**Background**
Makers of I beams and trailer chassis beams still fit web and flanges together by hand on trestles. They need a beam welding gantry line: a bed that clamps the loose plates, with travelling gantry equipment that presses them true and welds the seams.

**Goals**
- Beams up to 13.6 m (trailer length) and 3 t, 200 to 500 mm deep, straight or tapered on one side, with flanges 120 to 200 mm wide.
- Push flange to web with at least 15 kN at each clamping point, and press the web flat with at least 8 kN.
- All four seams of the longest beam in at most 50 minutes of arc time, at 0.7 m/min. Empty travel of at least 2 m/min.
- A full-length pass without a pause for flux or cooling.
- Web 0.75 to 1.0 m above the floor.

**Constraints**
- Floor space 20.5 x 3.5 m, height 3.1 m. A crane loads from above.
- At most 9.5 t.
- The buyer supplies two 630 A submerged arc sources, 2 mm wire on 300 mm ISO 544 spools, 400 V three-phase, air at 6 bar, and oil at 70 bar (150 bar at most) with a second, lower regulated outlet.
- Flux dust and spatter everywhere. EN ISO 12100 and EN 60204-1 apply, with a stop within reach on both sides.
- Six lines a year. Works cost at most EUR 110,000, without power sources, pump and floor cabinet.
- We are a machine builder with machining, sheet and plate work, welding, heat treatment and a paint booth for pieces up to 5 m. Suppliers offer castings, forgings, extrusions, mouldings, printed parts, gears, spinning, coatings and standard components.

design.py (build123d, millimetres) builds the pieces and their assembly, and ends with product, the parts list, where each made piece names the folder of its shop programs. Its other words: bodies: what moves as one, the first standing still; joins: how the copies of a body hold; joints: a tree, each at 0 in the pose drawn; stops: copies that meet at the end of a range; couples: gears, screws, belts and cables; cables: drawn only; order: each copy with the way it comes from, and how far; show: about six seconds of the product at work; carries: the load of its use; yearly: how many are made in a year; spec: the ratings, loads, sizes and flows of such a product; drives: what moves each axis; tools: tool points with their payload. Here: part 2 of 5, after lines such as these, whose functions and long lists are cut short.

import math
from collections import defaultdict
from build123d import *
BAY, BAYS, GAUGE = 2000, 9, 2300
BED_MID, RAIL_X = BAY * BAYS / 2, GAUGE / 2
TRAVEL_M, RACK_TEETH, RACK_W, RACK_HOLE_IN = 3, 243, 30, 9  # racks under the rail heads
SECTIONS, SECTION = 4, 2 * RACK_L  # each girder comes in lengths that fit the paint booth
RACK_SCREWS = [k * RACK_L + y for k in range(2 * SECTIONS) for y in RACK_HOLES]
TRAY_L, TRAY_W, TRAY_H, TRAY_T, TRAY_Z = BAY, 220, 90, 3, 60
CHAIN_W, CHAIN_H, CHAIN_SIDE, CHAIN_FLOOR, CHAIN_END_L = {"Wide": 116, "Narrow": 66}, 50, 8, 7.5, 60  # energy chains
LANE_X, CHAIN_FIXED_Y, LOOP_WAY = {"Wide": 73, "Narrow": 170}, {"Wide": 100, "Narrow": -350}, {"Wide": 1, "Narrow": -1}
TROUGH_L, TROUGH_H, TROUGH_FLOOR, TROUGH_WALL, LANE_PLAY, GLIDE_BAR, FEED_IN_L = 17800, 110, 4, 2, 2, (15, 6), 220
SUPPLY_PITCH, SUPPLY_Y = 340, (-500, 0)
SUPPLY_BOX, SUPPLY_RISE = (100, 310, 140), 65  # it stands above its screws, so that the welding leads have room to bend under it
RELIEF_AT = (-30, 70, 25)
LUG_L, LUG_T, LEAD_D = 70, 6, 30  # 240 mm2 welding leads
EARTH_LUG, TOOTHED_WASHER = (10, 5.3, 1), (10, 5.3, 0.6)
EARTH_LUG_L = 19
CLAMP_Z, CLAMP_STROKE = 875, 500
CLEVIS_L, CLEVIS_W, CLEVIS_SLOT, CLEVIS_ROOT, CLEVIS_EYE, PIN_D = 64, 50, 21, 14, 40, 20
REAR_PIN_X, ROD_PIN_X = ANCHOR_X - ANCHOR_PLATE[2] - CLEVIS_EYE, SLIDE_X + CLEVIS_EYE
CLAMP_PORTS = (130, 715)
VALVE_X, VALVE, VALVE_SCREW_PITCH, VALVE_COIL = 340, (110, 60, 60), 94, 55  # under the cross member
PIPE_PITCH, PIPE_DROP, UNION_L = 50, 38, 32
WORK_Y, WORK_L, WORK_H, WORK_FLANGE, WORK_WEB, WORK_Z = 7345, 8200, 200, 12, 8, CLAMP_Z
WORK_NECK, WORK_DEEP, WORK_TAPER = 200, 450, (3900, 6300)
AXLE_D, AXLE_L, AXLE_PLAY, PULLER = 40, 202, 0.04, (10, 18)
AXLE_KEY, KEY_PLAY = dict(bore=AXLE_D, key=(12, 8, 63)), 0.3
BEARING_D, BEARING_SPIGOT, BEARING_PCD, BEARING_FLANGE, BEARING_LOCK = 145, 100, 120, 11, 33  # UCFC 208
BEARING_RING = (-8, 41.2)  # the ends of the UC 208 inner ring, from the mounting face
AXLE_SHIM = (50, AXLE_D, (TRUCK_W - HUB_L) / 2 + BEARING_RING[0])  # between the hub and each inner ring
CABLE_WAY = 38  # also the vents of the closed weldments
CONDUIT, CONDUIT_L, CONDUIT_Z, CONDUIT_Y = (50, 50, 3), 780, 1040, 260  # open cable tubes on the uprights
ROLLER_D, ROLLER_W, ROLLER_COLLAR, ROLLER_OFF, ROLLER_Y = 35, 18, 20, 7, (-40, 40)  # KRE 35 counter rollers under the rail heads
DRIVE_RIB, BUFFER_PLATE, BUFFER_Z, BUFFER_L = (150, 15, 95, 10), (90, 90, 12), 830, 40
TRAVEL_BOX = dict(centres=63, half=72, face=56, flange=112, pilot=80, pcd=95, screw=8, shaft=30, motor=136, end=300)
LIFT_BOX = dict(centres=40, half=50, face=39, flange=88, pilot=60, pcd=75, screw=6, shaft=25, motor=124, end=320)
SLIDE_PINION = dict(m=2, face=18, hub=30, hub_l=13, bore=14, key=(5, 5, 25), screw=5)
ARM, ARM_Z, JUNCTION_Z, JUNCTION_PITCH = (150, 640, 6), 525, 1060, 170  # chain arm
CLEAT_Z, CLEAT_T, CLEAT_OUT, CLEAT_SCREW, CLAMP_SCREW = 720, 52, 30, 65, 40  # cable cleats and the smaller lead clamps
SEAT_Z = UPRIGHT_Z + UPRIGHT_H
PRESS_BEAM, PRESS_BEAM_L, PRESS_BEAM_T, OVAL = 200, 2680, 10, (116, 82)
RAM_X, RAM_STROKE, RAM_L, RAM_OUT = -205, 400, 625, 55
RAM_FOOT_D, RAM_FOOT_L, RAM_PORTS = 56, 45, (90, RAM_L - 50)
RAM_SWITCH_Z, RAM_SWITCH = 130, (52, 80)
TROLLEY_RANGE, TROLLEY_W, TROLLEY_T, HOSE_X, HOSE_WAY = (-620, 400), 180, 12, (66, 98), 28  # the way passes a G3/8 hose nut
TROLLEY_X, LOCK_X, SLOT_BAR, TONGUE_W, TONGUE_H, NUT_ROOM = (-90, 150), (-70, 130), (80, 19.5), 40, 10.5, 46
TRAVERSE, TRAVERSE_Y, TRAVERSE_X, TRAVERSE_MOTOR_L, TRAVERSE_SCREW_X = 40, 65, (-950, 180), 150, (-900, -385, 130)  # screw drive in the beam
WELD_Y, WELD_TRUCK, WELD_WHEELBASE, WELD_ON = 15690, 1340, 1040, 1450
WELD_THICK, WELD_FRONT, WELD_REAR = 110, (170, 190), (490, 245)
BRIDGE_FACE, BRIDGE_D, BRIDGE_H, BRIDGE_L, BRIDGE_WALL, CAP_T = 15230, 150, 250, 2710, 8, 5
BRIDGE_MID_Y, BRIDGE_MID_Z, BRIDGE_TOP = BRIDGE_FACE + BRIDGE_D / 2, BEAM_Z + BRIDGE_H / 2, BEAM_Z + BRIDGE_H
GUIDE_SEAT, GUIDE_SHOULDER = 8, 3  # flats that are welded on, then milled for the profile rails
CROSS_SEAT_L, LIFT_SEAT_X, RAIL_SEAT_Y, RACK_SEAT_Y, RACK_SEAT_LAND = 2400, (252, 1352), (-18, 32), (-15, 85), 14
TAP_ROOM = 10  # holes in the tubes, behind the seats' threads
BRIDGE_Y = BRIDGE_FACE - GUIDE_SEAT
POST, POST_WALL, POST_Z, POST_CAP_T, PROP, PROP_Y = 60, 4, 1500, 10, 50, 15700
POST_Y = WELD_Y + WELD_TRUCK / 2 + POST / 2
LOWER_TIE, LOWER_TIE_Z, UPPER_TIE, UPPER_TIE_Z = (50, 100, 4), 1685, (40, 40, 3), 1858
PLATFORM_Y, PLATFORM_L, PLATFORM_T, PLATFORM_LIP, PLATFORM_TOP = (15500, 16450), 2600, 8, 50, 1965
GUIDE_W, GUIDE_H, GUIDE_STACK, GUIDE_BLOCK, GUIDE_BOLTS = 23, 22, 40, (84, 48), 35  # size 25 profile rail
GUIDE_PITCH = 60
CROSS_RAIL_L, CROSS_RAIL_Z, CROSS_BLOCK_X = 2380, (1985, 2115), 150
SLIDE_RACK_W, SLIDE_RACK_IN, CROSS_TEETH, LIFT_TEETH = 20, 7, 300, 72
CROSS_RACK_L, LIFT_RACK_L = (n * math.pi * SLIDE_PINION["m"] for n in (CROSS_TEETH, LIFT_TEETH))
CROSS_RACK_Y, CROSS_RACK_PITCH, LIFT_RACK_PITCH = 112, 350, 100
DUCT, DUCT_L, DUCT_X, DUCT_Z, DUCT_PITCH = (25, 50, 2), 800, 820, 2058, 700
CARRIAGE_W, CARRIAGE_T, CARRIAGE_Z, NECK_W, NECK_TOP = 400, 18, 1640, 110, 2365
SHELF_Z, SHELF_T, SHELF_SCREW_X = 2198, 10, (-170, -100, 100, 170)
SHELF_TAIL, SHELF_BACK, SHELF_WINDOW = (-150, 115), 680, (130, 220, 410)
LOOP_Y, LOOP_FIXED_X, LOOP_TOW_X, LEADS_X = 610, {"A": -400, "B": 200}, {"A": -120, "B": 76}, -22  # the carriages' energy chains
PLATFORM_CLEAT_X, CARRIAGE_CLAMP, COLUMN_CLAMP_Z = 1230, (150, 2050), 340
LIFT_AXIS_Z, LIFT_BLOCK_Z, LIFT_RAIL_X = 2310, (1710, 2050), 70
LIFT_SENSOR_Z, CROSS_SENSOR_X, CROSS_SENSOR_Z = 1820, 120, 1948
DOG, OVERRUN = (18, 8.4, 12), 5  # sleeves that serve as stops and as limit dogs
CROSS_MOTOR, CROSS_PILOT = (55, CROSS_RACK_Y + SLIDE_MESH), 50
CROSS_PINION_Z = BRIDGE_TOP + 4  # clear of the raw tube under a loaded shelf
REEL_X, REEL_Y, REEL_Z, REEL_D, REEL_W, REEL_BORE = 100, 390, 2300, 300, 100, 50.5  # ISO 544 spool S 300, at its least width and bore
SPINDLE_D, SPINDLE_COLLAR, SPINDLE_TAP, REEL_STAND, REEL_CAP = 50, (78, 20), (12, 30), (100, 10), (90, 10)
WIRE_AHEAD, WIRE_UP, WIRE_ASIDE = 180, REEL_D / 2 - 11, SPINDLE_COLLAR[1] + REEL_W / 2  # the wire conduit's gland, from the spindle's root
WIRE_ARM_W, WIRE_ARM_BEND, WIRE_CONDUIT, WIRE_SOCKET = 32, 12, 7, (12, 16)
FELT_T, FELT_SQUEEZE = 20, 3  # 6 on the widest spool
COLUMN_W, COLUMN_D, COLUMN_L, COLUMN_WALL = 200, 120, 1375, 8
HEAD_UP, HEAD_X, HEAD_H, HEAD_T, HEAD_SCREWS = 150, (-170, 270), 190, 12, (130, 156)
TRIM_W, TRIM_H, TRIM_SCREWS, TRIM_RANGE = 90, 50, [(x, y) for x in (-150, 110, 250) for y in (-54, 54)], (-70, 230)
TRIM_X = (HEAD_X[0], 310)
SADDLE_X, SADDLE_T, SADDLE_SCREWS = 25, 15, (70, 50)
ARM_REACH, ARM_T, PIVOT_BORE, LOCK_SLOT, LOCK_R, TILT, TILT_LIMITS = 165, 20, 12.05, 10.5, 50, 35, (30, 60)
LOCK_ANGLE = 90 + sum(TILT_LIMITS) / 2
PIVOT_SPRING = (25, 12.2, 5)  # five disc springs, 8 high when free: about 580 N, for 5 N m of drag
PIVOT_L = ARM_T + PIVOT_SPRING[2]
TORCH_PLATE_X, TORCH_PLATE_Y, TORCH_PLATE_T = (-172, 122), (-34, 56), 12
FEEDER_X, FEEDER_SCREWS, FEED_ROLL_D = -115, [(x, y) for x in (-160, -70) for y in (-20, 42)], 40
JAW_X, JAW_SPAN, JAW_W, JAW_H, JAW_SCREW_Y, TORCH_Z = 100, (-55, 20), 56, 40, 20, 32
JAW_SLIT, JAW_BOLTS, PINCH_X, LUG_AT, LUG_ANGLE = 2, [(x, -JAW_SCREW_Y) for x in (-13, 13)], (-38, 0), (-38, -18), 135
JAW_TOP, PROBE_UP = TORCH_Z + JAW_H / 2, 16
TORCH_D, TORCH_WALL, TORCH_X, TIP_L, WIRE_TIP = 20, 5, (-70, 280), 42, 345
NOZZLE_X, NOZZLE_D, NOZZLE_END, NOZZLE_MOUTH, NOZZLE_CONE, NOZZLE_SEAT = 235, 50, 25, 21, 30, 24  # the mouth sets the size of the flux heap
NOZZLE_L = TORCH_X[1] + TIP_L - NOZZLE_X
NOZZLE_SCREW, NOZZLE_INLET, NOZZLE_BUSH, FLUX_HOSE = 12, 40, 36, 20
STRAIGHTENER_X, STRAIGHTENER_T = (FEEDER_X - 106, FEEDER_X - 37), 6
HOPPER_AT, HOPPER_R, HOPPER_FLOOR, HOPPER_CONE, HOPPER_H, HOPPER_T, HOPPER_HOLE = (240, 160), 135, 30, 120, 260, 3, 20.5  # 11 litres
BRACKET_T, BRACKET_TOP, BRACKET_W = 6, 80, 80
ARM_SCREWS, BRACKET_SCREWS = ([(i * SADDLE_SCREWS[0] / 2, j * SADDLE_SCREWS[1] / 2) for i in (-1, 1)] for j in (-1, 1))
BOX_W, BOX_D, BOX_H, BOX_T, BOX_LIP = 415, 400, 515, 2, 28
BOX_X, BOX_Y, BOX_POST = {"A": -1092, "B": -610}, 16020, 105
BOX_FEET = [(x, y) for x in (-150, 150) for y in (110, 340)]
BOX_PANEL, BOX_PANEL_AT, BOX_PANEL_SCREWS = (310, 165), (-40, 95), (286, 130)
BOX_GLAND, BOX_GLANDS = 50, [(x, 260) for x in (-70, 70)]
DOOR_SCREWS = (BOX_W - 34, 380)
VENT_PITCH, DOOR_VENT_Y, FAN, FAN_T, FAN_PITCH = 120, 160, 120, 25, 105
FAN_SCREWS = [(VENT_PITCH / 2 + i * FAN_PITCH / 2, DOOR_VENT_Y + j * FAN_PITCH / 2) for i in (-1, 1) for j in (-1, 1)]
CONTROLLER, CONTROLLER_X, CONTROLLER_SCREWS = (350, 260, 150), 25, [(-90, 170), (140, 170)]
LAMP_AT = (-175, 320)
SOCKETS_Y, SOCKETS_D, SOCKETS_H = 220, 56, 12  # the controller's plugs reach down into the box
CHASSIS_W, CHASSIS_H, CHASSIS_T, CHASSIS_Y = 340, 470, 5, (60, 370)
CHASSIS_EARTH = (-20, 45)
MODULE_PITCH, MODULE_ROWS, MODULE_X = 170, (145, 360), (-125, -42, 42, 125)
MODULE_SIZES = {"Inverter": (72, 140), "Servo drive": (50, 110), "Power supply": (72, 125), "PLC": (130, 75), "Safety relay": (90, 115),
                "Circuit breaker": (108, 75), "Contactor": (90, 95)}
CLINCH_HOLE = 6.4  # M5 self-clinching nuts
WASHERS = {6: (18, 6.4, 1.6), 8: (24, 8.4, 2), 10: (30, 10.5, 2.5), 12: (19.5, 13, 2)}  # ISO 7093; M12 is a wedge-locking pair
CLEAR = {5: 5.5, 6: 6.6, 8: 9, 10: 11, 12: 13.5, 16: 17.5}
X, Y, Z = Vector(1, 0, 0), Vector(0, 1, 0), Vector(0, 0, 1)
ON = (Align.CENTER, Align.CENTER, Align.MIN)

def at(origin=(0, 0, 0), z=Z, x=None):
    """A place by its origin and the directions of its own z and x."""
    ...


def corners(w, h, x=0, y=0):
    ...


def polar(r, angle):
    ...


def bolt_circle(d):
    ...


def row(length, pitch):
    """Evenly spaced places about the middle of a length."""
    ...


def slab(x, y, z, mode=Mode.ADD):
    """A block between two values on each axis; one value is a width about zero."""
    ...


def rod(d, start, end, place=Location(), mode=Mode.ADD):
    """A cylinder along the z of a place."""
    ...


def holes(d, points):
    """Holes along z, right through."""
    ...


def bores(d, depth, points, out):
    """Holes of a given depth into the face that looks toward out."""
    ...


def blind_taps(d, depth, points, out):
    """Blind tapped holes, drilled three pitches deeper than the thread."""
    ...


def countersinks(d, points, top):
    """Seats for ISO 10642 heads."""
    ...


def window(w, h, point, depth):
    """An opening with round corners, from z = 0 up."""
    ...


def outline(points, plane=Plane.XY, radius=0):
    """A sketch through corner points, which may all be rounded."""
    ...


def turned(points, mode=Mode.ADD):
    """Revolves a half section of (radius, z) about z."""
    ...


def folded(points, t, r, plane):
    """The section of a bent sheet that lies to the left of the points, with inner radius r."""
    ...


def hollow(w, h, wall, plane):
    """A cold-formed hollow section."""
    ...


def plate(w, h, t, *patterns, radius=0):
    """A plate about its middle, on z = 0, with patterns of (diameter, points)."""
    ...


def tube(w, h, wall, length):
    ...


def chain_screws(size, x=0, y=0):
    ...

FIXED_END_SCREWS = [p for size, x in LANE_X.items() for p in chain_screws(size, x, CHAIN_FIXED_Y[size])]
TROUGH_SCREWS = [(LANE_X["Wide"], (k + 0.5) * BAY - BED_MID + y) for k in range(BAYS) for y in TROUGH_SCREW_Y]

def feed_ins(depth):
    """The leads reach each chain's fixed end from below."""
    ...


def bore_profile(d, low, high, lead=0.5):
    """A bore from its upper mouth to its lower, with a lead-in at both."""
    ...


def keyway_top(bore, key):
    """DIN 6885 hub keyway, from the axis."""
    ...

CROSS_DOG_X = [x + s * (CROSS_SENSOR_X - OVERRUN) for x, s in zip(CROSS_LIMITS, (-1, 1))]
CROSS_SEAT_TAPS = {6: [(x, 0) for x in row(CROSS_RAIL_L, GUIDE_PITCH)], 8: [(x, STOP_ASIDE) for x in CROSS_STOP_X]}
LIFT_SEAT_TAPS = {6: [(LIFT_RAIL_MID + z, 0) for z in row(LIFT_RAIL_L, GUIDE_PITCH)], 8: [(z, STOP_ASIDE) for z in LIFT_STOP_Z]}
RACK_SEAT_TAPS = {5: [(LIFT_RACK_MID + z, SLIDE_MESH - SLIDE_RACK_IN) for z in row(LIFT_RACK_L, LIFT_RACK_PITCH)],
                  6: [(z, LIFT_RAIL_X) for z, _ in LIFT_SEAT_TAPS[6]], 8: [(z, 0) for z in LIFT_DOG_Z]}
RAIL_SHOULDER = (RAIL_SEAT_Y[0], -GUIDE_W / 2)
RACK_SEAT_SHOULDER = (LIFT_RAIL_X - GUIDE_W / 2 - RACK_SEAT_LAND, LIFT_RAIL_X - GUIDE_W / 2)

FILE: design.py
def guide_seat(length, width, shoulder, taps):
    """The milled face is z = 0; a rail lies against the shoulder."""
    with BuildPart() as part:
        slab(length, width, (-GUIDE_SEAT, 0))
        slab(length, shoulder, (0, GUIDE_SHOULDER))
        for d, points in taps.items():
            holes(d, points)
    return part.part


def make_cross_seat():
    return guide_seat(CROSS_SEAT_L, RAIL_SEAT_Y, RAIL_SHOULDER, CROSS_SEAT_TAPS)


def make_lift_seat():
    return guide_seat(LIFT_SEAT_X, RAIL_SEAT_Y, RAIL_SHOULDER, LIFT_SEAT_TAPS)


def make_rack_seat():
    """It carries a column's other rail, its rack and its limit dogs."""
    return guide_seat(LIFT_SEAT_X, RACK_SEAT_Y, RACK_SEAT_SHOULDER, RACK_SEAT_TAPS)


def make_bridge():
    front, top, wall = -BRIDGE_D / 2, BRIDGE_H / 2, BRIDGE_WALL
    with BuildPart() as part:
        extrude(hollow(BRIDGE_D, BRIDGE_H, wall, Plane.YZ), BRIDGE_L / 2, both=True)
        bores(TAP_ROOM, wall, [(x, front, z + y - BRIDGE_MID_Z) for points in CROSS_SEAT_TAPS.values() for x, y in points for z in CROSS_RAIL_Z], -Y)
        bores(8, wall, [(x, front, CROSS_SENSOR_Z - BRIDGE_MID_Z) for x in CROSS_DOG_X], -Y)
        bores(5, wall, [(DUCT_X + s * DUCT_PITCH / 2, front, DUCT_Z - BRIDGE_MID_Z) for s in (-1, 1)], -Y)
        bores(5, wall, [(x, front - GUIDE_SEAT + CROSS_RACK_Y + SLIDE_RACK_IN, top) for x in row(CROSS_RACK_L, CROSS_RACK_PITCH)], Z)
        bores(CABLE_WAY, wall, [(s * RAIL_X, 0, -top) for s in (-1, 1)], -Z)
    return part.part


def make_bridge_cap():
    return plate(BRIDGE_D, BRIDGE_H, CAP_T, radius=2 * BRIDGE_WALL)


def make_cable_duct():
    """A spare duct on the front of the bridge."""
    d, h, wall = DUCT
    with BuildPart() as part:
        extrude(hollow(d, h, wall, Plane.YZ), DUCT_L / 2, both=True)
        bores(CLEAR[5], wall, [(s * DUCT_PITCH / 2, d / 2, 0) for s in (-1, 1)], Y)
        bores(11, wall, [(s * DUCT_PITCH / 2, -d / 2, 0) for s in (-1, 1)], -Y)
    return part.part


POST_L = PLATFORM_TOP - PLATFORM_T - POST_CAP_T - POST_Z
PROP_L = PLATFORM_TOP - PLATFORM_T - SEAT_Z
PLATFORM_WAYS = {s: (s * RAIL_X + (WELD_THICK + CONDUIT[0]) / 2, WELD_Y + CONDUIT_Y) for s in (-1, 1)}
PLATFORM_SCREWS = [(s * RAIL_X, y) for s in (-1, 1) for y in (PROP_Y, POST_Y)]


def make_rear_post():
    return tube(POST, POST, POST_WALL, POST_L)


def make_post_cap():
    return plate(POST, POST, POST_CAP_T, (10, [(0, 0)]), radius=2 * POST_WALL)


def make_front_post():
    with BuildPart() as part:
        slab(PROP, PROP, (0, PROP_L))
        blind_taps(10, 18, [(0, 0, PROP_L)], Z)
    return part.part


def make_lower_tie():
    return tube(*LOWER_TIE, GAUGE - POST)


def make_upper_tie():
    return tube(*UPPER_TIE, GAUGE - POST)


def make_platform():
    """Its origin is the middle of its upper front edge."""
    front, depth = PLATFORM_Y[0], PLATFORM_Y[1] - PLATFORM_Y[0]
    with BuildPart() as part:
        extrude(folded([(depth, -PLATFORM_LIP), (depth, 0), (0, 0), (0, -PLATFORM_LIP)], PLATFORM_T, 12, Plane.YZ), PLATFORM_L / 2, both=True)
        holes(CLEAR[10], [(x, y - front) for x, y in PLATFORM_SCREWS])
        holes(8, [(box + x, BOX_Y + y - front) for box in BOX_X.values() for x, y in BOX_FEET])
        holes(6, [(x, y - front) for end in LOOP_FIXED_X.values() for y, x in chain_screws("Wide", BRIDGE_Y + LOOP_Y, end)])
        holes(6, [(PLATFORM_CLEAT_X, WELD_Y + s * CLEAT_SCREW - front) for s in (-1, 1)])
        holes(CABLE_WAY, [(x, y - front) for x, y in PLATFORM_WAYS.values()])
    return part.part


# ---- Carriages, columns and heads ----

CROSS_BLOCKS = [(s * CROSS_BLOCK_X, z) for s in (-1, 1) for z in CROSS_RAIL_Z]
LIFT_BLOCKS = [(s * LIFT_RAIL_X, z) for z in LIFT_BLOCK_Z for s in (-1, 1)]


def block_screws(blocks):
    return [p for x, z in blocks for p in corners(GUIDE_BOLTS, GUIDE_BOLTS, x, z)]


def make_carriage_plate():
    """y is the height above its lower edge."""
    half, neck, shoulder, top = CARRIAGE_W / 2, NECK_W / 2, SHELF_Z - CARRIAGE_Z, NECK_TOP - CARRIAGE_Z
    axis = LIFT_AXIS_Z - CARRIAGE_Z
    with BuildPart() as part:
        extrude(outline([(-half, 0), (half, 0), (half, shoulder), (neck, shoulder), (neck, top), (-neck, top), (-neck, shoulder), (-half, shoulder)]), CARRIAGE_T)
        holes(CLEAR[6], [(x, z - CARRIAGE_Z) for x, z in block_screws(CROSS_BLOCKS + LIFT_BLOCKS)])
        holes(LIFT_BOX["pilot"] + 0.5, [(0, axis)])
        holes(CLEAR[6], [(x, axis + y) for x, y in bolt_circle(LIFT_BOX["pcd"])])
        holes(12, [(0, LIFT_SENSOR_Z - CARRIAGE_Z), *[(s * CROSS_SENSOR_X, CROSS_SENSOR_Z - CARRIAGE_Z) for s in (-1, 1)]])
        holes(6, [(s * CARRIAGE_CLAMP[0] + e * CLAMP_SCREW, CARRIAGE_CLAMP[1] - CARRIAGE_Z) for s in (-1, 1) for e in (-1, 1)])
        blind_taps(8, 20, [(x, shoulder, CARRIAGE_T / 2) for x in SHELF_SCREW_X], Y)
    return part.part


def make_carriage_shelf():
    """y from the rail seats of the bridge."""
    half, neck, front = CARRIAGE_W / 2 - 10, NECK_W / 2 + 1, -GUIDE_STACK - CARRIAGE_T
    (left, right), notch = SHELF_TAIL, 1 - GUIDE_STACK
    with BuildPart() as part:
        extrude(outline([(-half, front), (-neck, front), (-neck, notch), (neck, notch), (neck, front), (half, front), (half, 0), (right, 200),
                         (REEL_X + 6, 230), (REEL_X + 6, SHELF_BACK), (left, SHELF_BACK), (left, 200), (-half, 0)]), SHELF_T)
        window(*SHELF_WINDOW[:2], (LEADS_X, SHELF_WINDOW[2]), SHELF_T)
        holes(6, [(x, y) for end in LOOP_TOW_X.values() for y, x in chain_screws("Wide", LOOP_Y, end)])
        holes(CLEAR[8], [(x, front + CARRIAGE_T / 2) for x in SHELF_SCREW_X])
        holes(CROSS_PILOT + 0.5, [CROSS_MOTOR])
        holes(6, [(CROSS_MOTOR[0] + x, CROSS_MOTOR[1] + y) for x, y in bolt_circle(LIFT_BOX["pcd"])])
    return part.part


def make_reel_stand():
    """Its bent arm holds the wire conduit before the spool; z runs along the spindle, and y is up."""
    (w, t), half = REEL_STAND, WIRE_ARM_W / 2
    with BuildPart() as part:
        slab(w, (SHELF_Z + SHELF_T - REEL_Z, WIRE_UP + half), (0, t))
        extrude(folded([(-WIRE_AHEAD, t + WIRE_ASIDE + half), (-WIRE_AHEAD, 0), (0, 0)], t, WIRE_ARM_BEND, Plane.XZ.offset(-WIRE_UP)), half, both=True)
        holes(CLEAR[12], [(0, 0)])
        bores(12, t, [(-WIRE_AHEAD, WIRE_UP, t + WIRE_ASIDE)], -X)
    return part.part


SPINDLE_L = SPINDLE_COLLAR[1] + REEL_W + FELT_T - FELT_SQUEEZE
SPINDLE_PROFILE = [(SPINDLE_COLLAR[0] / 2 - 1, 0), (SPINDLE_COLLAR[0] / 2, 1), (SPINDLE_COLLAR[0] / 2, SPINDLE_COLLAR[1]),
                   (SPINDLE_D / 2, SPINDLE_COLLAR[1]), (SPINDLE_D / 2, SPINDLE_L - 1), (SPINDLE_D / 2 - 1, SPINDLE_L)]


def make_reel_spindle():
    """Of acetal, like its cap: it insulates the live spool from the carriage."""
    with BuildPart() as part:
        turned([(0, 0), *SPINDLE_PROFILE, (0, SPINDLE_L)])
        blind_taps(*SPINDLE_TAP, [(0, 0, 0)], -Z)
        blind_taps(*SPINDLE_TAP, [(0, 0, SPINDLE_L)], Z)
    return part.part


def ring(outer, inner, t):
    with BuildPart() as part:
        rod(outer, 0, t)
        holes(inner, [(0, 0)])
    return part.part


def make_reel_cap():
    return ring(REEL_CAP[0], CLEAR[12], REEL_CAP[1])


def make_brake_felt():
    return ring(REEL_CAP[0], REEL_BORE, FELT_T)


def make_column():
    back, wall = COLUMN_D / 2, COLUMN_WALL
    with BuildPart() as part:
        extrude(hollow(COLUMN_W, COLUMN_D, wall, Plane.XY), COLUMN_L)
        for taps, aside in ((LIFT_SEAT_TAPS, -LIFT_RAIL_X), (RACK_SEAT_TAPS, 0)):
            bores(TAP_ROOM, wall, [(x + aside, back, z) for points in taps.values() for z, x in points], Y)
        for s in (-1, 1):
            bores(8, wall, [(x, s * back, z) for x, z in corners(*HEAD_SCREWS, 0, HEAD_UP)], Y * s)
            bores(6, wall, [(s * COLUMN_W / 2, e * CLAMP_SCREW, COLUMN_CLAMP_Z) for e in (-1, 1)], X * s)
    return part.part


def make_column_cap():
    return plate(COLUMN_W, COLUMN_D, CAP_T, radius=2 * COLUMN_WALL)


def make_head_plate():
    with BuildPart() as part:
        slab(HEAD_X, TRIM_W + 40, (0, HEAD_T))
        slab(COLUMN_W, HEAD_H, (0, HEAD_T))
        fillet(part.edges().filter_by(Axis.Z), 6)
        holes(CLEAR[8], corners(*HEAD_SCREWS))
        holes(6, TRIM_SCREWS)
    return part.part


def make_head_arm():
    """It insulates the live torch plate from the saddle."""
    far, swing = ARM_REACH + 35, TILT_LIMITS[1] - TILT_LIMITS[0]
    pivot = (-ARM_REACH, -ARM_REACH)
    with BuildPart() as part:
        extrude(outline([(50, 40), (-50, 40), (-far, -95), (-far, -far), (70 - far, -far), (50, -40)], radius=14), ARM_T / 2, both=True)
        with BuildSketch():
            with BuildLine(mode=Mode.PRIVATE):
                arc = CenterArc(pivot, LOCK_R, 90 - swing / 2, swing)
            SlotArc(arc, LOCK_SLOT)
        extrude(amount=ARM_T / 2, both=True, mode=Mode.SUBTRACT)
        holes(PIVOT_BORE, [pivot])
        holes(CLEAR[6], corners(*SADDLE_SCREWS))
    return part.part


def make_torch_plate():
    with BuildPart() as part:
        slab(TORCH_PLATE_X, TORCH_PLATE_Y, (0, TORCH_PLATE_T))
        fillet(part.edges().filter_by(Axis.Z), 8)
        holes(10, [(0, 0), polar(LOCK_R, LOCK_ANGLE)])
        holes(6, FEEDER_SCREWS)
        holes(CLEAR[6], [(JAW_X + x, y) for x, y in JAW_BOLTS])
    return part.part


def make_torch_clamp():
    """A slit block that holds the torch and feeds it with current; the torch's axis is x."""
    half = JAW_H / 2
    with BuildPart() as part:
        slab(JAW_SPAN, JAW_W, JAW_H)
        bores(TORCH_D, JAW_SPAN[1] - JAW_SPAN[0], [(JAW_SPAN[1], 0, 0)], X)
        slab(JAW_SPAN, (0, JAW_W / 2), JAW_SLIT, Mode.SUBTRACT)
        holes(CLEAR[6], JAW_BOLTS)
        bores(CLEAR[6], half, [(x, JAW_SCREW_Y, half) for x in PINCH_X], Z)
        bores(6, half, [(x, JAW_SCREW_Y, -half) for x in PINCH_X], -Z)
        blind_taps(10, 17, [(*LUG_AT, half)], Z)
    return part.part


def make_torch_tube():
    length = TORCH_X[1] - TORCH_X[0]
    with BuildPart() as part:
        rod(TORCH_D, 0, length)
        holes(TORCH_D - 2 * TORCH_WALL, [(0, 0)])
        bores(12, 18, [(0, 0, length)], Z)
    return part.part


NOZZLE_ROOM = NOZZLE_BUSH + 0.2
NOZZLE_OUTSIDE = [(NOZZLE_END / 2, 0), (NOZZLE_D / 2, NOZZLE_CONE), (NOZZLE_D / 2, NOZZLE_L - 1), (NOZZLE_D / 2 - 1, NOZZLE_L)]
NOZZLE_INSIDE = [*bore_profile(NOZZLE_ROOM, 0, NOZZLE_L)[:2], (NOZZLE_ROOM / 2, NOZZLE_CONE), (NOZZLE_MOUTH / 2, 2), *bore_profile(NOZZLE_MOUTH, 0, NOZZLE_L)[2:]]


def make_flux_nozzle():
    """Its mouth, z = 0, lies flush with the contact tip."""
    with BuildPart() as part:
        turned(NOZZLE_OUTSIDE + NOZZLE_INSIDE)
        bores(5, NOZZLE_D / 2, [(NOZZLE_D / 2, 0, NOZZLE_L - NOZZLE_SCREW)], X)
        bores(FLUX_HOSE, NOZZLE_D / 2, [(NOZZLE_D / 2, 0, NOZZLE_L - NOZZLE_INLET)], X)
    return part.part


HOPPER_LINE = [(HOPPER_R, HOPPER_H), (HOPPER_R, HOPPER_CONE), (HOPPER_FLOOR, HOPPER_T), (HOPPER_HOLE / 2, HOPPER_T)]
HOPPER_BEND = 6


def make_flux_hopper():
    with BuildPart() as part:
        revolve(folded(HOPPER_LINE, HOPPER_T, HOPPER_BEND, Plane.XZ), Axis.Z)
    return part.part


def make_hopper_bracket():
    """It keeps the hopper upright and earthed, on the saddle's side of the insulating arm; the origin is the saddle's middle, and y is up."""
    (x, z), edge, half = HOPPER_AT, BRACKET_TOP - 19, BRACKET_W / 2
    with BuildPart() as part:
        extrude(outline([(-50, edge), (-50, 0), (45, 0), (90, 22), (x + half, 22), (x + half, edge)]), BRACKET_T)
        extrude(folded([(edge, 0), (BRACKET_TOP, 0), (BRACKET_TOP, z + half)], BRACKET_T, 8, Plane.YZ.offset(x - half)), BRACKET_W, dir=X)
        holes(CLEAR[6], BRACKET_SCREWS)
        bores(HOPPER_HOLE, BRACKET_T, [(x, BRACKET_TOP, z)], Y)
    return part.part


# ---- Control boxes: the origin is the middle of the lower front edge ----

def make_box_shell():
    (px, pz), t = BOX_PANEL_AT, BOX_T
    with BuildPart() as part:
        extrude(folded([(BOX_D, BOX_H), (0, BOX_H), (0, 0), (BOX_D, 0)], t, t, Plane.YZ), BOX_W / 2, both=True)
        with BuildSketch(Plane.XZ):
            with Locations(BOX_PANEL_AT):
                RectangleRounded(BOX_PANEL[0] - 50, BOX_PANEL[1] - 45, 8)
        extrude(amount=-t, mode=Mode.SUBTRACT)
        bores(CLINCH_HOLE, t, [(x, 0, z) for x, z in corners(*BOX_PANEL_SCREWS, px, pz)], -Y)
        bores(CLEAR[8], t, [(x, y, 0) for x, y in BOX_FEET], -Z)
        bores(BOX_GLAND, t, [(x, y, 0) for x, y in BOX_GLANDS], -Z)
        bores(CLEAR[6], t, [(x, y, BOX_H) for x, y in CONTROLLER_SCREWS], Z)
        bores(20.5, t, [(*LAMP_AT, BOX_H)], Z)
        bores(SOCKETS_D + 1, t, [(CONTROLLER_X, SOCKETS_Y, BOX_H)], Z)
    return part.part


def make_box_side():
    with BuildPart() as part:
        extrude(folded([(0, BOX_T), (0, BOX_D), (-BOX_LIP, BOX_D)], BOX_T, BOX_T, Plane.XY), BOX_H / 2 - BOX_T, both=True)
        fillet(part.edges().filter_by(Axis.X).group_by(Axis.Y)[0], BOX_T)
        bores(CLINCH_HOLE, BOX_T, [((DOOR_SCREWS[0] - BOX_W) / 2, BOX_D, s * DOOR_SCREWS[1] / 2) for s in (-1, 1)], Y)
    return part.part


def vented(w, h, screws, vent_y):
    with BuildPart() as part:
        with BuildSketch():
            RectangleRounded(w, h, 4)
            with Locations((0, vent_y)), GridLocations(VENT_PITCH, 12, 2, 8):
                SlotOverall(100, 6, mode=Mode.SUBTRACT)
        extrude(amount=BOX_T)
        holes(CLEAR[5], screws)
    return part.part


def make_box_door():
    return vented(BOX_W, BOX_H, corners(*DOOR_SCREWS) + FAN_SCREWS, DOOR_VENT_Y)


def make_vent_panel():
    return vented(*BOX_PANEL, corners(*BOX_PANEL_SCREWS), 0)


MODULES = [(x, MODULE_ROWS[1]) for x in MODULE_X] + [(x, MODULE_ROWS[0]) for x in (-95, 70)]


def make_chassis():
    (front, back), t = CHASSIS_Y, CHASSIS_T
    with BuildPart() as part:
        extrude(folded([(front, CHASSIS_H), (front, BOX_T), (back, BOX_T)], t, t, Plane.YZ), CHASSIS_W / 2, both=True)
        holes(CLEAR[8], BOX_FEET)
        holes(70, BOX_GLANDS)
        bores(5, t, [(x, front, z + s * MODULE_PITCH / 2) for x, z in MODULES for s in (-1, 1)], -Y)
        bores(5, t, [(CHASSIS_EARTH[0], front, CHASSIS_EARTH[1])], -Y)
    return part.part


# ---- Bought parts ----

CAP_HEADS = {5: (8.5, 4), 6: (10, 5), 8: (13, 6), 10: (16, 8), 12: (18, 10)}
HEX_HEADS = {6: (10, 4), 8: (13, 5.3), 10: (16, 6.4), 12: (18, 7.5), 16: (24, 10), 20: (30, 12.5), 24: (36, 15)}


def hexagon(flats, start, end, mode=Mode.ADD, place=Location()):
    extrude(outline([polar(flats / math.sqrt(3), 60 * k) for k in range(6)], Plane(place).offset(start)), end - start, mode=mode)


def screw_size(name):
    return tuple(int(v) for v in name.split(" M")[1].split("x"))


def make_screw(name):
    """A screw by its name: Cap screw (ISO 4762), Bolt (ISO 4017), Flat screw (ISO 10642) or Set screw (ISO 4026)."""
    d, length = screw_size(name)
    with BuildPart() as part:
        turned([(0, 0), (d / 2, 0), (d / 2, 0.6 - length), (d / 2 - 0.6, -length), (0, -length)])
        if name.startswith("Cap"):
            rod(CAP_HEADS[d][0], 0, d)
            hexagon(CAP_HEADS[d][1], 0.45 * d, d, Mode.SUBTRACT)
        elif name.startswith("Bolt"):
            hexagon(HEX_HEADS[d][0], 0, HEX_HEADS[d][1])
        elif name.startswith("Flat"):
            turned([(0, 0), (1.12 * d, 0), (d / 2, -0.62 * d), (0, -0.62 * d)])
            hexagon(round(0.64 * d), -0.44 * d, 0, Mode.SUBTRACT)
        else:
            hexagon(d / 2, -d / 2, 0, Mode.SUBTRACT)
    return part.part


def make_nut(d, h):
    with BuildPart() as part:
        hexagon(HEX_HEADS[d][0], 0, h)
        holes(d, [(0, 0)])
    return part.part


def make_clinch_nut():
    with BuildPart() as part:
        turned([(2.5, -0.9), (CLINCH_HOLE / 2, -0.9), (CLINCH_HOLE / 2, 0), (4.35, 0), (4.35, 2), (2.5, 2)])
    return part.part


def shoulder_screw(d, length, thread, thread_l, head_h):
    """ISO 7379."""
    r, end = d / 2 - 0.02, -length - thread_l
    with BuildPart() as part:
        turned([(0, head_h), (0.75 * d, head_h), (0.75 * d, 0), (r, 0), (r, -length), (thread / 2, -length), (thread / 2, end), (0, end)])
        hexagon(d / 2, head_h / 2, head_h, Mode.SUBTRACT)
    return part.part


def make_pivot_screw():
    return shoulder_screw(12, PIVOT_L, 10, 16, 9)


def make_pivot_spring():
    return ring(*PIVOT_SPRING)


def make_reel_knob():
    """DIN 6336 star knob."""
    with BuildPart() as part:
        rod(63, 20, 38)
        holes(18, [polar(34, 360 * k / 7) for k in range(7)])
        rod(26, 0, 20)
        rod(12, -35, 0)
    return part.part


def make_clevis_screw():
    return shoulder_screw(PIN_D, CLEVIS_W, 16, 22, 14)


def key_seat(size, mode):
    """A DIN 6885 A key where it lies in its shaft: in the middle of a pinion, or of an axle."""
    (w, h, length), top = size["key"], keyway_top(size["bore"], size["key"]) - KEY_PLAY
    with BuildSketch(Plane.YZ.offset(top - h)) as sketch:
        with Locations((0, (size.get("face", 0) + size.get("hub_l", 0)) / 2)):
            SlotOverall(length, w, rotation=90)
    extrude(sketch.sketch, h, mode=mode)


def make_key(size):
    with BuildPart() as part:
        key_seat(size, Mode.ADD)
    return part.part


def rack_outline(m, teeth, height):
    """Along y, with its back on x = 0 and half a gap at each end."""
    p, lean, root = math.pi * m, math.tan(math.radians(20)), height - 2.25 * m
    foot, crest = p / 4 + 1.25 * m * lean, p / 4 - m * lean
    flanks = [(x, (k + 0.5) * p + y) for k in range(teeth) for x, y in ((root, -foot), (height, -crest), (height, crest), (root, foot))]
    return outline([(0, 0), (root, 0), *flanks, (root, teeth * p), (0, teeth * p)])


def make_travel_rack():
    # The matched lengths of one side, butted into one run
    with BuildPart() as part:
        extrude(rack_outline(TRAVEL_M, 2 * SECTIONS * RACK_TEETH, RACK_W), RACK_W)
        bores(8, 20, [(RACK_HOLE_IN, y, 0) for y in RACK_SCREWS], -Z)
    return part.part


def make_slide_rack(teeth, length, pitch):
    points = [(SLIDE_RACK_IN, length / 2 + y, SLIDE_RACK_W) for y in row(length, pitch)]
    with BuildPart() as part:
        extrude(rack_outline(SLIDE_PINION["m"], teeth, SLIDE_RACK_W), SLIDE_RACK_W)
        bores(CLEAR[5], SLIDE_RACK_W, points, Z)
        bores(10, 7, points, Z)
    return part.part

def guide_section(play):
    w, h = GUIDE_W / 2 + play, GUIDE_H + play
    side = [(w, 0), (w, 8), (w - 3, 11), (w - 3, 14), (w, 17), (w, h)]
    return outline(side + [(-y, z) for y, z in side[::-1]], Plane.YZ)


def make_guide_rail(length):
    points = [(x, 0, GUIDE_H) for x in row(length, GUIDE_PITCH)]
    with BuildPart() as part:
        extrude(guide_section(0), length / 2, both=True)
        bores(7, GUIDE_H, points, Z)
        bores(11, 9, points, Z)
    return part.part


def make_guide_block():
    with BuildPart() as part:
        slab(58, GUIDE_BLOCK[1], (5.5, GUIDE_STACK))
        slab(GUIDE_BLOCK[0], GUIDE_BLOCK[1] - 1, (5.5, GUIDE_STACK - 2))
        extrude(guide_section(0.04), GUIDE_BLOCK[0], both=True, mode=Mode.SUBTRACT)
        bores(6, 8, [(x, y, GUIDE_STACK) for x, y in corners(GUIDE_BOLTS, GUIDE_BOLTS)], Z)
    return part.part


def make_bearing_housing():
    r, f = BEARING_D / 2, BEARING_FLANGE
    with BuildPart() as part:
        turned([(26.6, -9), (BEARING_SPIGOT / 2, -9), (BEARING_SPIGOT / 2, 0), (r, 0), (r, f - 1), (r - 1, f), (49, f), (46, 24), (43, 26),
                (36, 26), (36, 21), (26.6, 21), (26.6, 17.1), (32.05, 17.1), (32.05, 4.9), (26.6, 4.9)])
        holes(14, bolt_circle(BEARING_PCD))
    return part.part


def make_bearing_insert():
    inner, outer = BEARING_RING
    with BuildPart() as part:
        turned([(AXLE_D / 2, inner), (26.5, inner), (26.5, 5), (32, 5), (32, 17), (26.5, 17), (26.5, outer), (AXLE_D / 2, outer)])
        bores(6, 8, [(26.5, 0, BEARING_LOCK)], X)
    return part.part


def make_axle_shim():
    return ring(*AXLE_SHIM)


def make_roller_stud():
    """With its eccentric collar, and a spacer ring that bears on z = 0."""
    near, far, r = ROLLER_OFF - 0.1, ROLLER_OFF + ROLLER_W + 0.1, ROLLER_COLLAR / 2 - 0.02
    with BuildPart() as part:
        turned([(0, -26), (8, -26), (8, -8), (r, -8), (r, 0), (14, 0), (14, near), (11, near), (11, far), (14, far), (14, far + 1), (0, far + 1)])
        hexagon(8, -26, -20, Mode.SUBTRACT)
    return part.part


def make_counter_roller():
    return ring(ROLLER_D, 22.06, ROLLER_W)


def make_gearmotor(centres, half, face, flange, pilot, pcd, screw, shaft, motor, end):
    """A worm gearbox about its output axis z, with its brake motor toward -y."""
    worm, neck, cowl = at((centres, 0, 0), -Y), half + 24, end - 62
    with BuildPart() as part:
        slab((-half, centres + 0.6 * half), 2 * half, 2 * face - 10)
        fillet(part.edges().filter_by(Axis.Z), 12)
        for s in (-1, 1):
            slab((-half, -half + 6), (s * 6, s * (half - 16)), 2 * face - 30, Mode.SUBTRACT)
        rod(flange, -face, face)
        rod(pilot, -face - 4, face + 4)
        rod(1.2 * face, -half - 5, neck, worm)
        rod(0.8 * motor, neck - 10, neck + 6, worm)
        rod(motor - 16, neck + 6, cowl, worm)
        with Locations(*[worm * Rot(0, 0, 15 + 30 * k) * Pos(0, 0, neck + 14) for k in range(6)]):
            Box(motor - 2, 4, cowl - neck - 14, align=ON)
        rod(motor, cowl, end - 12, worm)
        with Locations(worm * Pos(0, 0, end - 12)):
            Cone(motor / 2, motor / 2 - 10, 12, align=ON)
        if centres == TRAVEL_BOX["centres"]:
            lid, middle, side = centres + motor / 2 + 18, -neck - 52, centres + 0.6 * half
            slab((lid - 40, lid), (middle - 38, middle + 38), 80)
            slab((lid, lid + 8), (middle - 40, middle + 40), 84)
            rod(22, 40, 64, Pos(lid - 13, middle - 18))
            rod(motor + 4, neck - 10, neck + 6, worm)
            for x, y in bolt_circle(motor - 6):
                rod(9, neck + 6, neck + 12, worm * Rot(0, 0, 15) * Pos(x, y))
            for y, z in corners(64, 68, middle):
                rod(7, 0, 2, at((lid + 8, y, z), X))
            for y in (-38, 0, 38):
                slab((side - 5, side), (y - 15, y + 15), 2 * face - 30, Mode.SUBTRACT)
        rod(1.3 * half + 1, -face / 3 - 0.1, face / 3 + 0.1, mode=Mode.SUBTRACT)
        rod(shaft + 0.1, -face - 4, face + 4, mode=Mode.SUBTRACT)
        for s in (-1, 1):
            bores(screw, 2 * screw + 2, [(x, y, s * face) for x, y in bolt_circle(pcd)], Z * s)
    return part.part


def make_output_shaft(box, size, reach):
    """The worm wheel on its shaft; z = 0 is the pinion's outer face, reach from the middle of the box."""
    seat = size["face"] + size["hub_l"]
    with BuildPart() as part:
        rod(size["bore"] - 0.02, 0, seat)
        rod(box["shaft"], seat, reach + box["face"] + 6)
        rod(1.3 * box["half"], reach - box["face"] / 3, reach + box["face"] / 3)
        key_seat(size, Mode.SUBTRACT)
    return part.part


CROSS_REACH = SHELF_Z + SHELF_T - CROSS_PINION_Z
LIFT_REACH = GUIDE_STACK + CARRIAGE_T + LIFT_BOX["face"] - 1


def make_cross_motor():
    with BuildPart() as part:
        slab(70, 70, (0, 8))
        fillet(part.edges().filter_by(Axis.Z), 6)
        rod(CROSS_PILOT, -2, 0)
        rod(60, 8, 85)
        rod(62, 85, 185)
        rod(52, 185, 220)
        rod(18.1, -2, 20, mode=Mode.SUBTRACT)
        rod(44.2, 19.9, 40.1, mode=Mode.SUBTRACT)
        holes(CLEAR[6], bolt_circle(LIFT_BOX["pcd"]))
    return part.part


def make_cross_shaft():
    seat = SLIDE_PINION["face"] + SLIDE_PINION["hub_l"]
    with BuildPart() as part:
        rod(SLIDE_PINION["bore"] - 0.02, 0, seat)
        rod(18, seat, CROSS_REACH + 20)
        rod(44, CROSS_REACH + 20, CROSS_REACH + 40)
        key_seat(SLIDE_PINION, Mode.SUBTRACT)
    return part.part


def cylinder_eye(z, toward):
    """An eye for an upright pin."""
    across = at((0, 0, z), X)
    rod(48, -10, 10, across)
    slab(20, 34, (z, z + toward))
    rod(PIN_D + 0.1, -10, 10, across, Mode.SUBTRACT)


def make_clamp_barrel():
    """63/35 cylinder along z from its rear pin."""
    with BuildPart() as part:
        turned([(0, 50), (20, 50), (24, 75), (40, 85), (40, 125), (36.5, 130), (36.5, 695), (39, 700), (39, 750), (17.55, 750),
                (17.55, 200 + CLAMP_STROKE), (31.5, 200 + CLAMP_STROKE), (31.5, 150), (0, 150)])
        cylinder_eye(0, 52)
        for z in CLAMP_PORTS:
            rod(26, 33, 52, at((0, 0, z), Y))  # G3/8 ports
    return part.part


def make_clamp_rod():
    eye = REAR_PIN_X - ROD_PIN_X
    with BuildPart() as part:
        rod(62.9, 150, 200)
        rod(35, 200, eye - 32)
        cylinder_eye(eye, -34)
    return part.part


RAM_SWITCH_AT = Rot(0, 0, -45) * at((0, 0, RAM_SWITCH_Z), X)


def make_ram_barrel():
    """80/45 cylinder along z from the shoulder of its M24 stud."""
    with BuildPart() as part:
        turned([(0, -34), (12, -34), (12, 0), (49, 0), (49, 30), (45, 34), (45, RAM_L), (22.55, RAM_L),
                (22.55, 160 + RAM_STROKE), (40, 160 + RAM_STROKE), (40, 100), (0, 100)])
        for z in RAM_PORTS:
            rod(24, 42, HOSE_X[0] + 10, at((0, 0, z), X))  # G3/8 banjo elbows
        rod(22, 42, RAM_SWITCH[0], RAM_SWITCH_AT)
    return part.part


def make_ram_switch():
    """It senses the piston at the top of its stroke."""
    with BuildPart() as part:
        rod(12, *RAM_SWITCH)
        hexagon(17, RAM_SWITCH[0], RAM_SWITCH[0] + 6)
    return part.part


def traverse_nut(span, play, mode):
    """The nut's carrier in its housing, with a neck through the slit in the side."""
    slab(span, (TRAVERSE_Y - 10 - play, TRAVERSE_Y + 10 + play), (15 - play, 35 + play), mode)
    slab(span, (TRAVERSE_Y - TRAVERSE / 2 - 2, TRAVERSE_Y), (20 - play, 30 + play), mode)


def make_traverse_drive():
    """An enclosed lead screw with its gear motor; z = 0 on the beam's floor."""
    start, end = (RAM_X + LOCK_X[0] + x + s * 32 for x, s in zip(TROLLEY_RANGE, (-1, 1)))
    with BuildPart() as part:
        slab(TRAVERSE_X, (TRAVERSE_Y - TRAVERSE / 2, TRAVERSE_Y + TRAVERSE / 2), (0, TRAVERSE))
        rod(TRAVERSE - 2, 0, TRAVERSE_MOTOR_L, at((TRAVERSE_X[1], TRAVERSE_Y, TRAVERSE / 2), X))
        traverse_nut((start, end), 0.5, Mode.SUBTRACT)
        bores(8, 13, [(x, TRAVERSE_Y, 0) for x in TRAVERSE_SCREW_X], -Z)
    return part.part


def make_traverse_nut():
    with BuildPart() as part:
        traverse_nut(60, 0, Mode.ADD)
        slab(30, (-12, TRAVERSE_Y - TRAVERSE / 2 - 2), (SLOT_BAR[1], SLOT_BAR[1] + 15))
        holes(12, [(0, 0)])
    return part.part


def make_ram_rod():
    with BuildPart() as part:
        rod(79.9, 100, 160)
        rod(45, 160, RAM_L + RAM_OUT)
        rod(16, RAM_L + RAM_OUT, RAM_L + RAM_OUT + 20)
    return part.part


def make_clamp_valve():
    """Pressure and return run through the block, from union to union; z points down from the cross member."""
    w, d, h = VALVE
    with BuildPart() as part:
        slab(w, d, (0, h))
        rod(36, h, h + VALVE_COIL)
        for s in (-1, 1):
            for e in (-1, 1):
                hexagon(30, d / 2, d / 2 + UNION_L, place=at((s * PIPE_PITCH / 2, 0, PIPE_DROP), Y * e))  # ISO 8434-1 unions 16S
            hexagon(22, w / 2, w / 2 + UNION_L, place=at((0, 0, PIPE_DROP), X * s))  # G3/8 hose ends
        holes(CLEAR[6], [(s * VALVE_SCREW_PITCH / 2, 0) for s in (-1, 1)])
    return part.part


def make_buffer():
    with BuildPart() as part:
        turned([(0, -10), (5, -10), (5, 0), (25, 0), (25, 8), (20, BUFFER_L), (0, BUFFER_L)])
    return part.part


def make_sensor():
    """M12 x 1 inductive switch; its lock nut bears on z = 0."""
    with BuildPart() as part:
        rod(12, -34, 22)
        hexagon(17, 0, 4)
    return part.part


def lugged_case(w, h, d, pitch, screw):
    """A case on z = 0 with a fixing lug at each end."""
    slab(w, h, (0, d))
    slab(min(w, 30), pitch + 14, (0, 4))
    holes(CLEAR[screw], [(0, s * pitch / 2) for s in (-1, 1)])


def make_junction_box():
    with BuildPart() as part:
        lugged_case(120, 145, 70, JUNCTION_PITCH, 6)
        rod(24, 70, 85, Pos(0, 25))
        rod(40, 85, 97, Pos(0, 25))
    return part.part


def make_operator_panel():
    with BuildPart() as part:
        lugged_case(140, 145, 70, JUNCTION_PITCH, 6)
        slab(110, (0, 62), (68, 70), Mode.SUBTRACT)
        rod(24, 70, 85, Pos(40, -38))
        rod(40, 85, 97, Pos(40, -38))
        for x in (-48, -14):
            rod(24, 70, 78, Pos(x, -38))
    return part.part


def make_cord_switch():
    with BuildPart() as part:
        lugged_case(44, 145, 42, JUNCTION_PITCH, 6)
        rod(22, 42, 50)
    return part.part


def make_supply_box():
    """A case on a mounting plate; x points down."""
    w, h, d = SUPPLY_BOX
    with BuildPart() as part:
        slab((-w / 2 - SUPPLY_RISE, w / 2 - SUPPLY_RISE), h, (0, d))
        slab(TRAY_H, SUPPLY_PITCH + 20, (0, 4))
        holes(CLEAR[6], [(0, s * SUPPLY_PITCH / 2) for s in (-1, 1)])
        for x, y in [*corners(48, 200), (-24, 0), (24, 0)]:
            rod(40, d, d + 25, Pos(x - SUPPLY_RISE, y))
    return part.part


def make_oil_manifold():
    with BuildPart() as part:
        lugged_case(60, 310, 50, SUPPLY_PITCH, 6)
        for y in (-105, -35):
            rod(38, 50, 110, Pos(0, y))  # clamps: ISO 7241 A quick couplings, G1/2
        for y in (35, 105):
            rod(26, 50, 95, Pos(0, y))  # hold-down: ISO 16028 flat-face couplings, G1/4, which the clamps' hoses don't fit
        bores(20, 25, [RELIEF_AT], -X)
    return part.part


def make_relief_valve():
    with BuildPart() as part:
        rod(20, -20, 0)
        hexagon(24, 0, 14)
        rod(18, 14, 50)
    return part.part


def make_chain_trough():
    """A lane for each chain; beyond its fixed end the upper run slides on glide bars. x from the tray's inner edge."""
    # The 2 m lengths are butted into one run
    with BuildPart() as part:
        for size, x in LANE_X.items():
            half, way, top = CHAIN_W[size] / 2 + LANE_PLAY, LOOP_WAY[size], TROUGH_FLOOR + CHAIN_H
            slab((x - half, x + half), TROUGH_L, (0, TROUGH_FLOOR))
            for s in (-1, 1):
                wall = x + s * half
                slab((wall, wall + s * TROUGH_WALL), TROUGH_L, (0, TROUGH_H))
                slab((wall, wall - s * GLIDE_BAR[0]), (CHAIN_FIXED_Y[size] - way * (CHAIN_END_L / 2 + 5), -way * TROUGH_L / 2), (top - GLIDE_BAR[1], top))
        feed_ins(TROUGH_FLOOR)
        holes(CLEAR[6], FIXED_END_SCREWS)
        countersinks(6, TROUGH_SCREWS, TROUGH_FLOOR)
    return part.part


def make_chain_end(size):
    """The end bracket of an energy chain, which runs along y."""
    with BuildPart() as part:
        slab(CHAIN_W[size], CHAIN_END_L, (0, CHAIN_H))
        fillet(part.edges().filter_by(Axis.X).group_by(Axis.Z)[-1], 20)
        slab(CHAIN_W[size] - 2 * CHAIN_SIDE, CHAIN_END_L, (CHAIN_FLOOR, CHAIN_H), Mode.SUBTRACT)
        countersinks(6, chain_screws(size), CHAIN_FLOOR)
    return part.part


def make_module(name):
    """Panel-mounted switchgear, with a row of plug-in terminals above and below its front."""
    w, d = MODULE_SIZES[name]
    with BuildPart() as part:
        lugged_case(w, 145, d, MODULE_PITCH, 5)
        for s in (-1, 1):
            slab(w - 12, (s * 48, s * 66), (d, d + 12))
    return part.part


def make_weld_controller():
    w, d, h = CONTROLLER
    with BuildPart() as part:
        slab(w, (0, d), (0, h))
        fillet(part.edges().filter_by(Axis.Y), 10)
        for z in (45, 100):
            slab(w, (0, 4), (z, z + 8), Mode.SUBTRACT)
        rod(30, h, h + 18, Pos(-70, 60))
        rod(SOCKETS_D, -SOCKETS_H, 0, Pos(0, SOCKETS_Y))
        bores(6, 12, [(x - CONTROLLER_X, y, 0) for x, y in CONTROLLER_SCREWS], -Z)
    return part.part


def make_signal_lamp():
    with BuildPart() as part:
        turned([(0, -16), (10, -16), (10, 0), (18, 0), (18, 8), (12, 12), (12, 55), (22, 60), (22, 105), (14, 115), (0, 115)])
    return part.part


def make_spacer(d, flats, length, stud):
    with BuildPart() as part:
        hexagon(flats, 0, length)
        rod(d, -stud, 0)
        bores(d, 2.5 * d, [(0, 0, length)], Z)
    return part.part


def make_fan():
    with BuildPart() as part:
        slab(FAN, FAN, (0, FAN_T))
        fillet(part.edges().filter_by(Axis.Z), 6)
        holes(FAN - 6, [(0, 0)])
        rod(44, 0, FAN_T)
        with Locations((0, 0, FAN_T / 2)), PolarLocations(39, 7):
            Box(38, 2, 20, rotation=(45, 0, 0))
        holes(5, corners(FAN_PITCH, FAN_PITCH))
    return part.part


def make_washer(d):
    return ring(*WASHERS[d])


def make_grommet(hole, t):
    r = hole / 2
    with BuildPart() as part:
        turned([(r - 4, -3), (r + 2, -3), (r + 2, 0), (r, 0), (r, t), (r + 1, t), (r - 1, t + 3), (r - 4, t + 3)])
    return part.part


def make_conduit_gland():
    """A cable gland M12 x 1.5."""
    with BuildPart() as part:
        turned([(0, -8), (6, -8), (6, 5.5), (8.4, 5.5), (8.4, 17), (6, 22), (0, 22)])
        hexagon(15, 0, 3.5)
        holes(WIRE_CONDUIT, [(0, 0)])
    return part.part


def make_edge_trim():
    """It lines the oval opening by which the hoses enter the press beam."""
    with BuildPart() as part:
        for grow, start, length, mode in ((0, 0, PRESS_BEAM_T, Mode.ADD), (2, -2, 2, Mode.ADD), (1, PRESS_BEAM_T, 2, Mode.ADD), (-4, -2, PRESS_BEAM_T + 4, Mode.SUBTRACT)):
            with BuildSketch(Plane.XY.offset(start)):
                Ellipse(OVAL[0] / 2 + grow, OVAL[1] / 2 + grow)
            extrude(amount=length, mode=mode)
    return part.part


def make_sleeve(extra=0):
    return ring(*DOG[:2], DOG[2] + extra)


def make_cable_cleat(screw):
    """The leads pass along y, between rubber jaws."""
    with BuildPart() as part:
        slab(2 * screw + 14, 30, (0, CLEAT_T))
        slab(2 * screw - 14, 30, (CLEAT_OUT - LEAD_D / 2 - 1, CLEAT_OUT + LEAD_D / 2 + 1), Mode.SUBTRACT)
        holes(CLEAR[6], [(s * screw, 0) for s in (-1, 1)])
    return part.part


def make_cable_lug():
    with BuildPart() as part:
        rod(30, 0, LUG_T)
        slab((0, 28), 22, (0, LUG_T))
        rod(LEAD_D - 1, 22, LUG_L, at((0, 0, LEAD_D / 2 + 1), X))
        holes(10.5, [(0, 0)])
    return part.part


def make_earth_lug():
    outer, hole, t = EARTH_LUG
    with BuildPart() as part:
        rod(outer, 0, t)
        slab((0, 11), 5, (0, t))
        rod(6, 8, EARTH_LUG_L, at((0, 0, 3.2), X))
        holes(hole, [(0, 0)])
    return part.part


def make_toothed_washer():
    return ring(*TOOTHED_WASHER)


LINER_X = (FEEDER_X + 36, TORCH_X[1] - 14)


def make_wire_liner():
    return ring(TORCH_D - 2 * TORCH_WALL - 0.4, 3, LINER_X[1] - LINER_X[0])


TRIM_AXIS = at((HEAD_X[0], 0, HEAD_T + TRIM_H / 2 + 5), -X)


def trim_tongue(span, play, mode):
    top = HEAD_T + TRIM_H
    slab(span, 30 + 2 * play, (top - 12, top + 1), mode)
    slab(span, 60 + 2 * play, (top - 32 - play, top - 12 + play), mode)


def make_trim_slide():
    with BuildPart() as part:
        slab(TRIM_X, TRIM_W, (HEAD_T, HEAD_T + TRIM_H - 0.5))
        for x, _ in TRIM_SCREWS[::2]:
            slab((x - 12, x + 12), TRIM_W + 36, (HEAD_T, HEAD_T + 9))
        trim_tongue((SADDLE_X - 35 + TRIM_RANGE[0], SADDLE_X + 35 + TRIM_RANGE[1]), 0.05, Mode.SUBTRACT)
        holes(CLEAR[6], TRIM_SCREWS)
    return part.part


def make_trim_saddle():
    top = HEAD_T + TRIM_H + SADDLE_T
    with BuildPart() as part:
        slab((SADDLE_X - 55, SADDLE_X + 55), TRIM_W, (top - SADDLE_T, top))
        trim_tongue((SADDLE_X - 35, SADDLE_X + 35), 0, Mode.ADD)
        bores(6, 12, [(x, y, top) for x, y in corners(*SADDLE_SCREWS, SADDLE_X)], Z)
    return part.part


def make_trim_motor():
    with BuildPart() as part:
        rod(48, 0, 6, TRIM_AXIS)
        rod(84, 6, 115, TRIM_AXIS)
    return part.part


def make_trim_encoder():
    with BuildPart() as part:
        rod(64, 115, 240, TRIM_AXIS)
        fillet(part.edges().sort_by(Axis.X)[0], 10)
    return part.part


FEED_ROLL_AT = Pos(FEEDER_X, FEED_ROLL_D / 2 + 1, TORCH_Z)


def make_wire_feeder():
    """Base, wire guides, pressure roll, gear case and motor, where they lie on the torch plate."""
    base = TORCH_PLATE_T + 9
    with BuildPart() as part:
        slab((FEEDER_X - 55, FEEDER_X + 55), (-32, 54), (TORCH_PLATE_T, base))
        slab((FEEDER_X - 36, FEEDER_X + 36), (-32, 54), (base, 85))
        slab((FEEDER_X - 24, FEEDER_X + 24), (-32, 54), (base, 44), Mode.SUBTRACT)
        rod(28, base, 44, Pos(FEEDER_X, -15.2))
        rod(62, 53, 160, FEED_ROLL_AT)
        rod(12.1, -18, 40, FEED_ROLL_AT, Mode.SUBTRACT)
        bores(3, 12, [(FEEDER_X + 36, 0, TORCH_Z), (FEEDER_X - 24, 0, TORCH_Z)], X)
        holes(CLEAR[6], FEEDER_SCREWS)
    return part.part


def make_wire_straightener():
    """Three rolls before the feeder's inlet, under its two rear screws; a knob sets the middle roll, and a socket holds the conduit."""
    (start, end), floor = STRAIGHTENER_X, TORCH_PLATE_T + 9
    middle, top, (long, wide) = start + 30, floor + STRAIGHTENER_T, WIRE_SOCKET
    with BuildPart() as part:
        slab(STRAIGHTENER_X, (-13, 30), (floor, top))
        slab((end - 18, end), (-28, 50), (floor, top))
        slab((middle - 10, middle + 10), (22, 30), (floor, TORCH_Z + 8))
        for x, y in ((middle - 22, -9), (middle, 9), (middle + 22, -9)):
            rod(15, TORCH_Z - 4, TORCH_Z + 5, Pos(x, y))
            rod(6, floor, TORCH_Z + 7, Pos(x, y))
        rod(12, 30, 42, at((middle, 0, TORCH_Z), Y))
        slab((start - long, start), wide, (floor, TORCH_Z + wide / 2))
        for d, deep in ((WIRE_CONDUIT, long - 2), (3, long)):
            bores(d, deep, [(start - long, 0, TORCH_Z)], -X)
        holes(CLEAR[6], FEEDER_SCREWS[:2])
    return part.part


def make_nozzle_bush():
    return ring(NOZZLE_BUSH, TORCH_D + 0.1, NOZZLE_SEAT)


def make_feed_roll():
    with BuildPart() as part:
        rod(FEED_ROLL_D, -7, 7)
        rod(12, -17.9, 39.9)
    return part.part


def make_contact_tip():
    with BuildPart() as part:
        turned([(1.1, -14), (6, -14), (6, 0), (8, 0), (8, 22), (4, TIP_L), (1.1, TIP_L)])
    return part.part


def make_seam_probe():
    axis = at((0, 0, PROBE_UP), X)
    with BuildPart() as part:
        slab(2 * JAW_SPAN[1], JAW_W, (0, 10))
        rod(24, -12, 100, axis)
        rod(6, 100, WIRE_TIP - JAW_X, axis)
        holes(CLEAR[6], [(x, s * y) for x, y in JAW_BOLTS for s in (-1, 1)])
        holes(12, [(PINCH_X[1], JAW_SCREW_Y)])
    return part.part


def make_flux_valve():
    with BuildPart() as part:
        turned([(6, 20), (10, 20), (10, 0), (20, 0), (20, -40), (8, -40), (8, -55), (6, -55)])
        rod(30, 12, 55, at((0, 0, -21), X))
    return part.part


def make_beam():
    """The tacked trailer beam that lies in the clamps."""
    edge = [(WORK_NECK, 0), (WORK_NECK, WORK_TAPER[0]), (WORK_DEEP, WORK_TAPER[1]), (WORK_DEEP, WORK_L)]
    with BuildPart() as part:
        slab((0, WORK_FLANGE), (0, WORK_L), WORK_H)
        extrude(outline([(0, 0), *[(x - WORK_FLANGE / 2, y) for x, y in edge], (0, WORK_L)]), WORK_WEB / 2, both=True)
        extrude(folded(edge, WORK_FLANGE, 200, Plane.XY), WORK_H / 2, both=True)
    return part.part


def make_wire_reel():
    r, w = REEL_D / 2, REEL_W
    with BuildPart() as part:
        turned([(REEL_BORE / 2, 0), (r, 0), (r, 5), (r - 12, 5), (r - 12, w - 5), (r, w - 5), (r, w), (REEL_BORE / 2, w)])
    return part.part


# ---- Putting it together: places, bodies, joins, joints and the order of assembly ----

PLACES, BODIES = defaultdict(list), defaultdict(list)
JOINS, JOINTS, STOPS, COUPLES, DRIVES, TOOLS = [], [], [], [], [], []
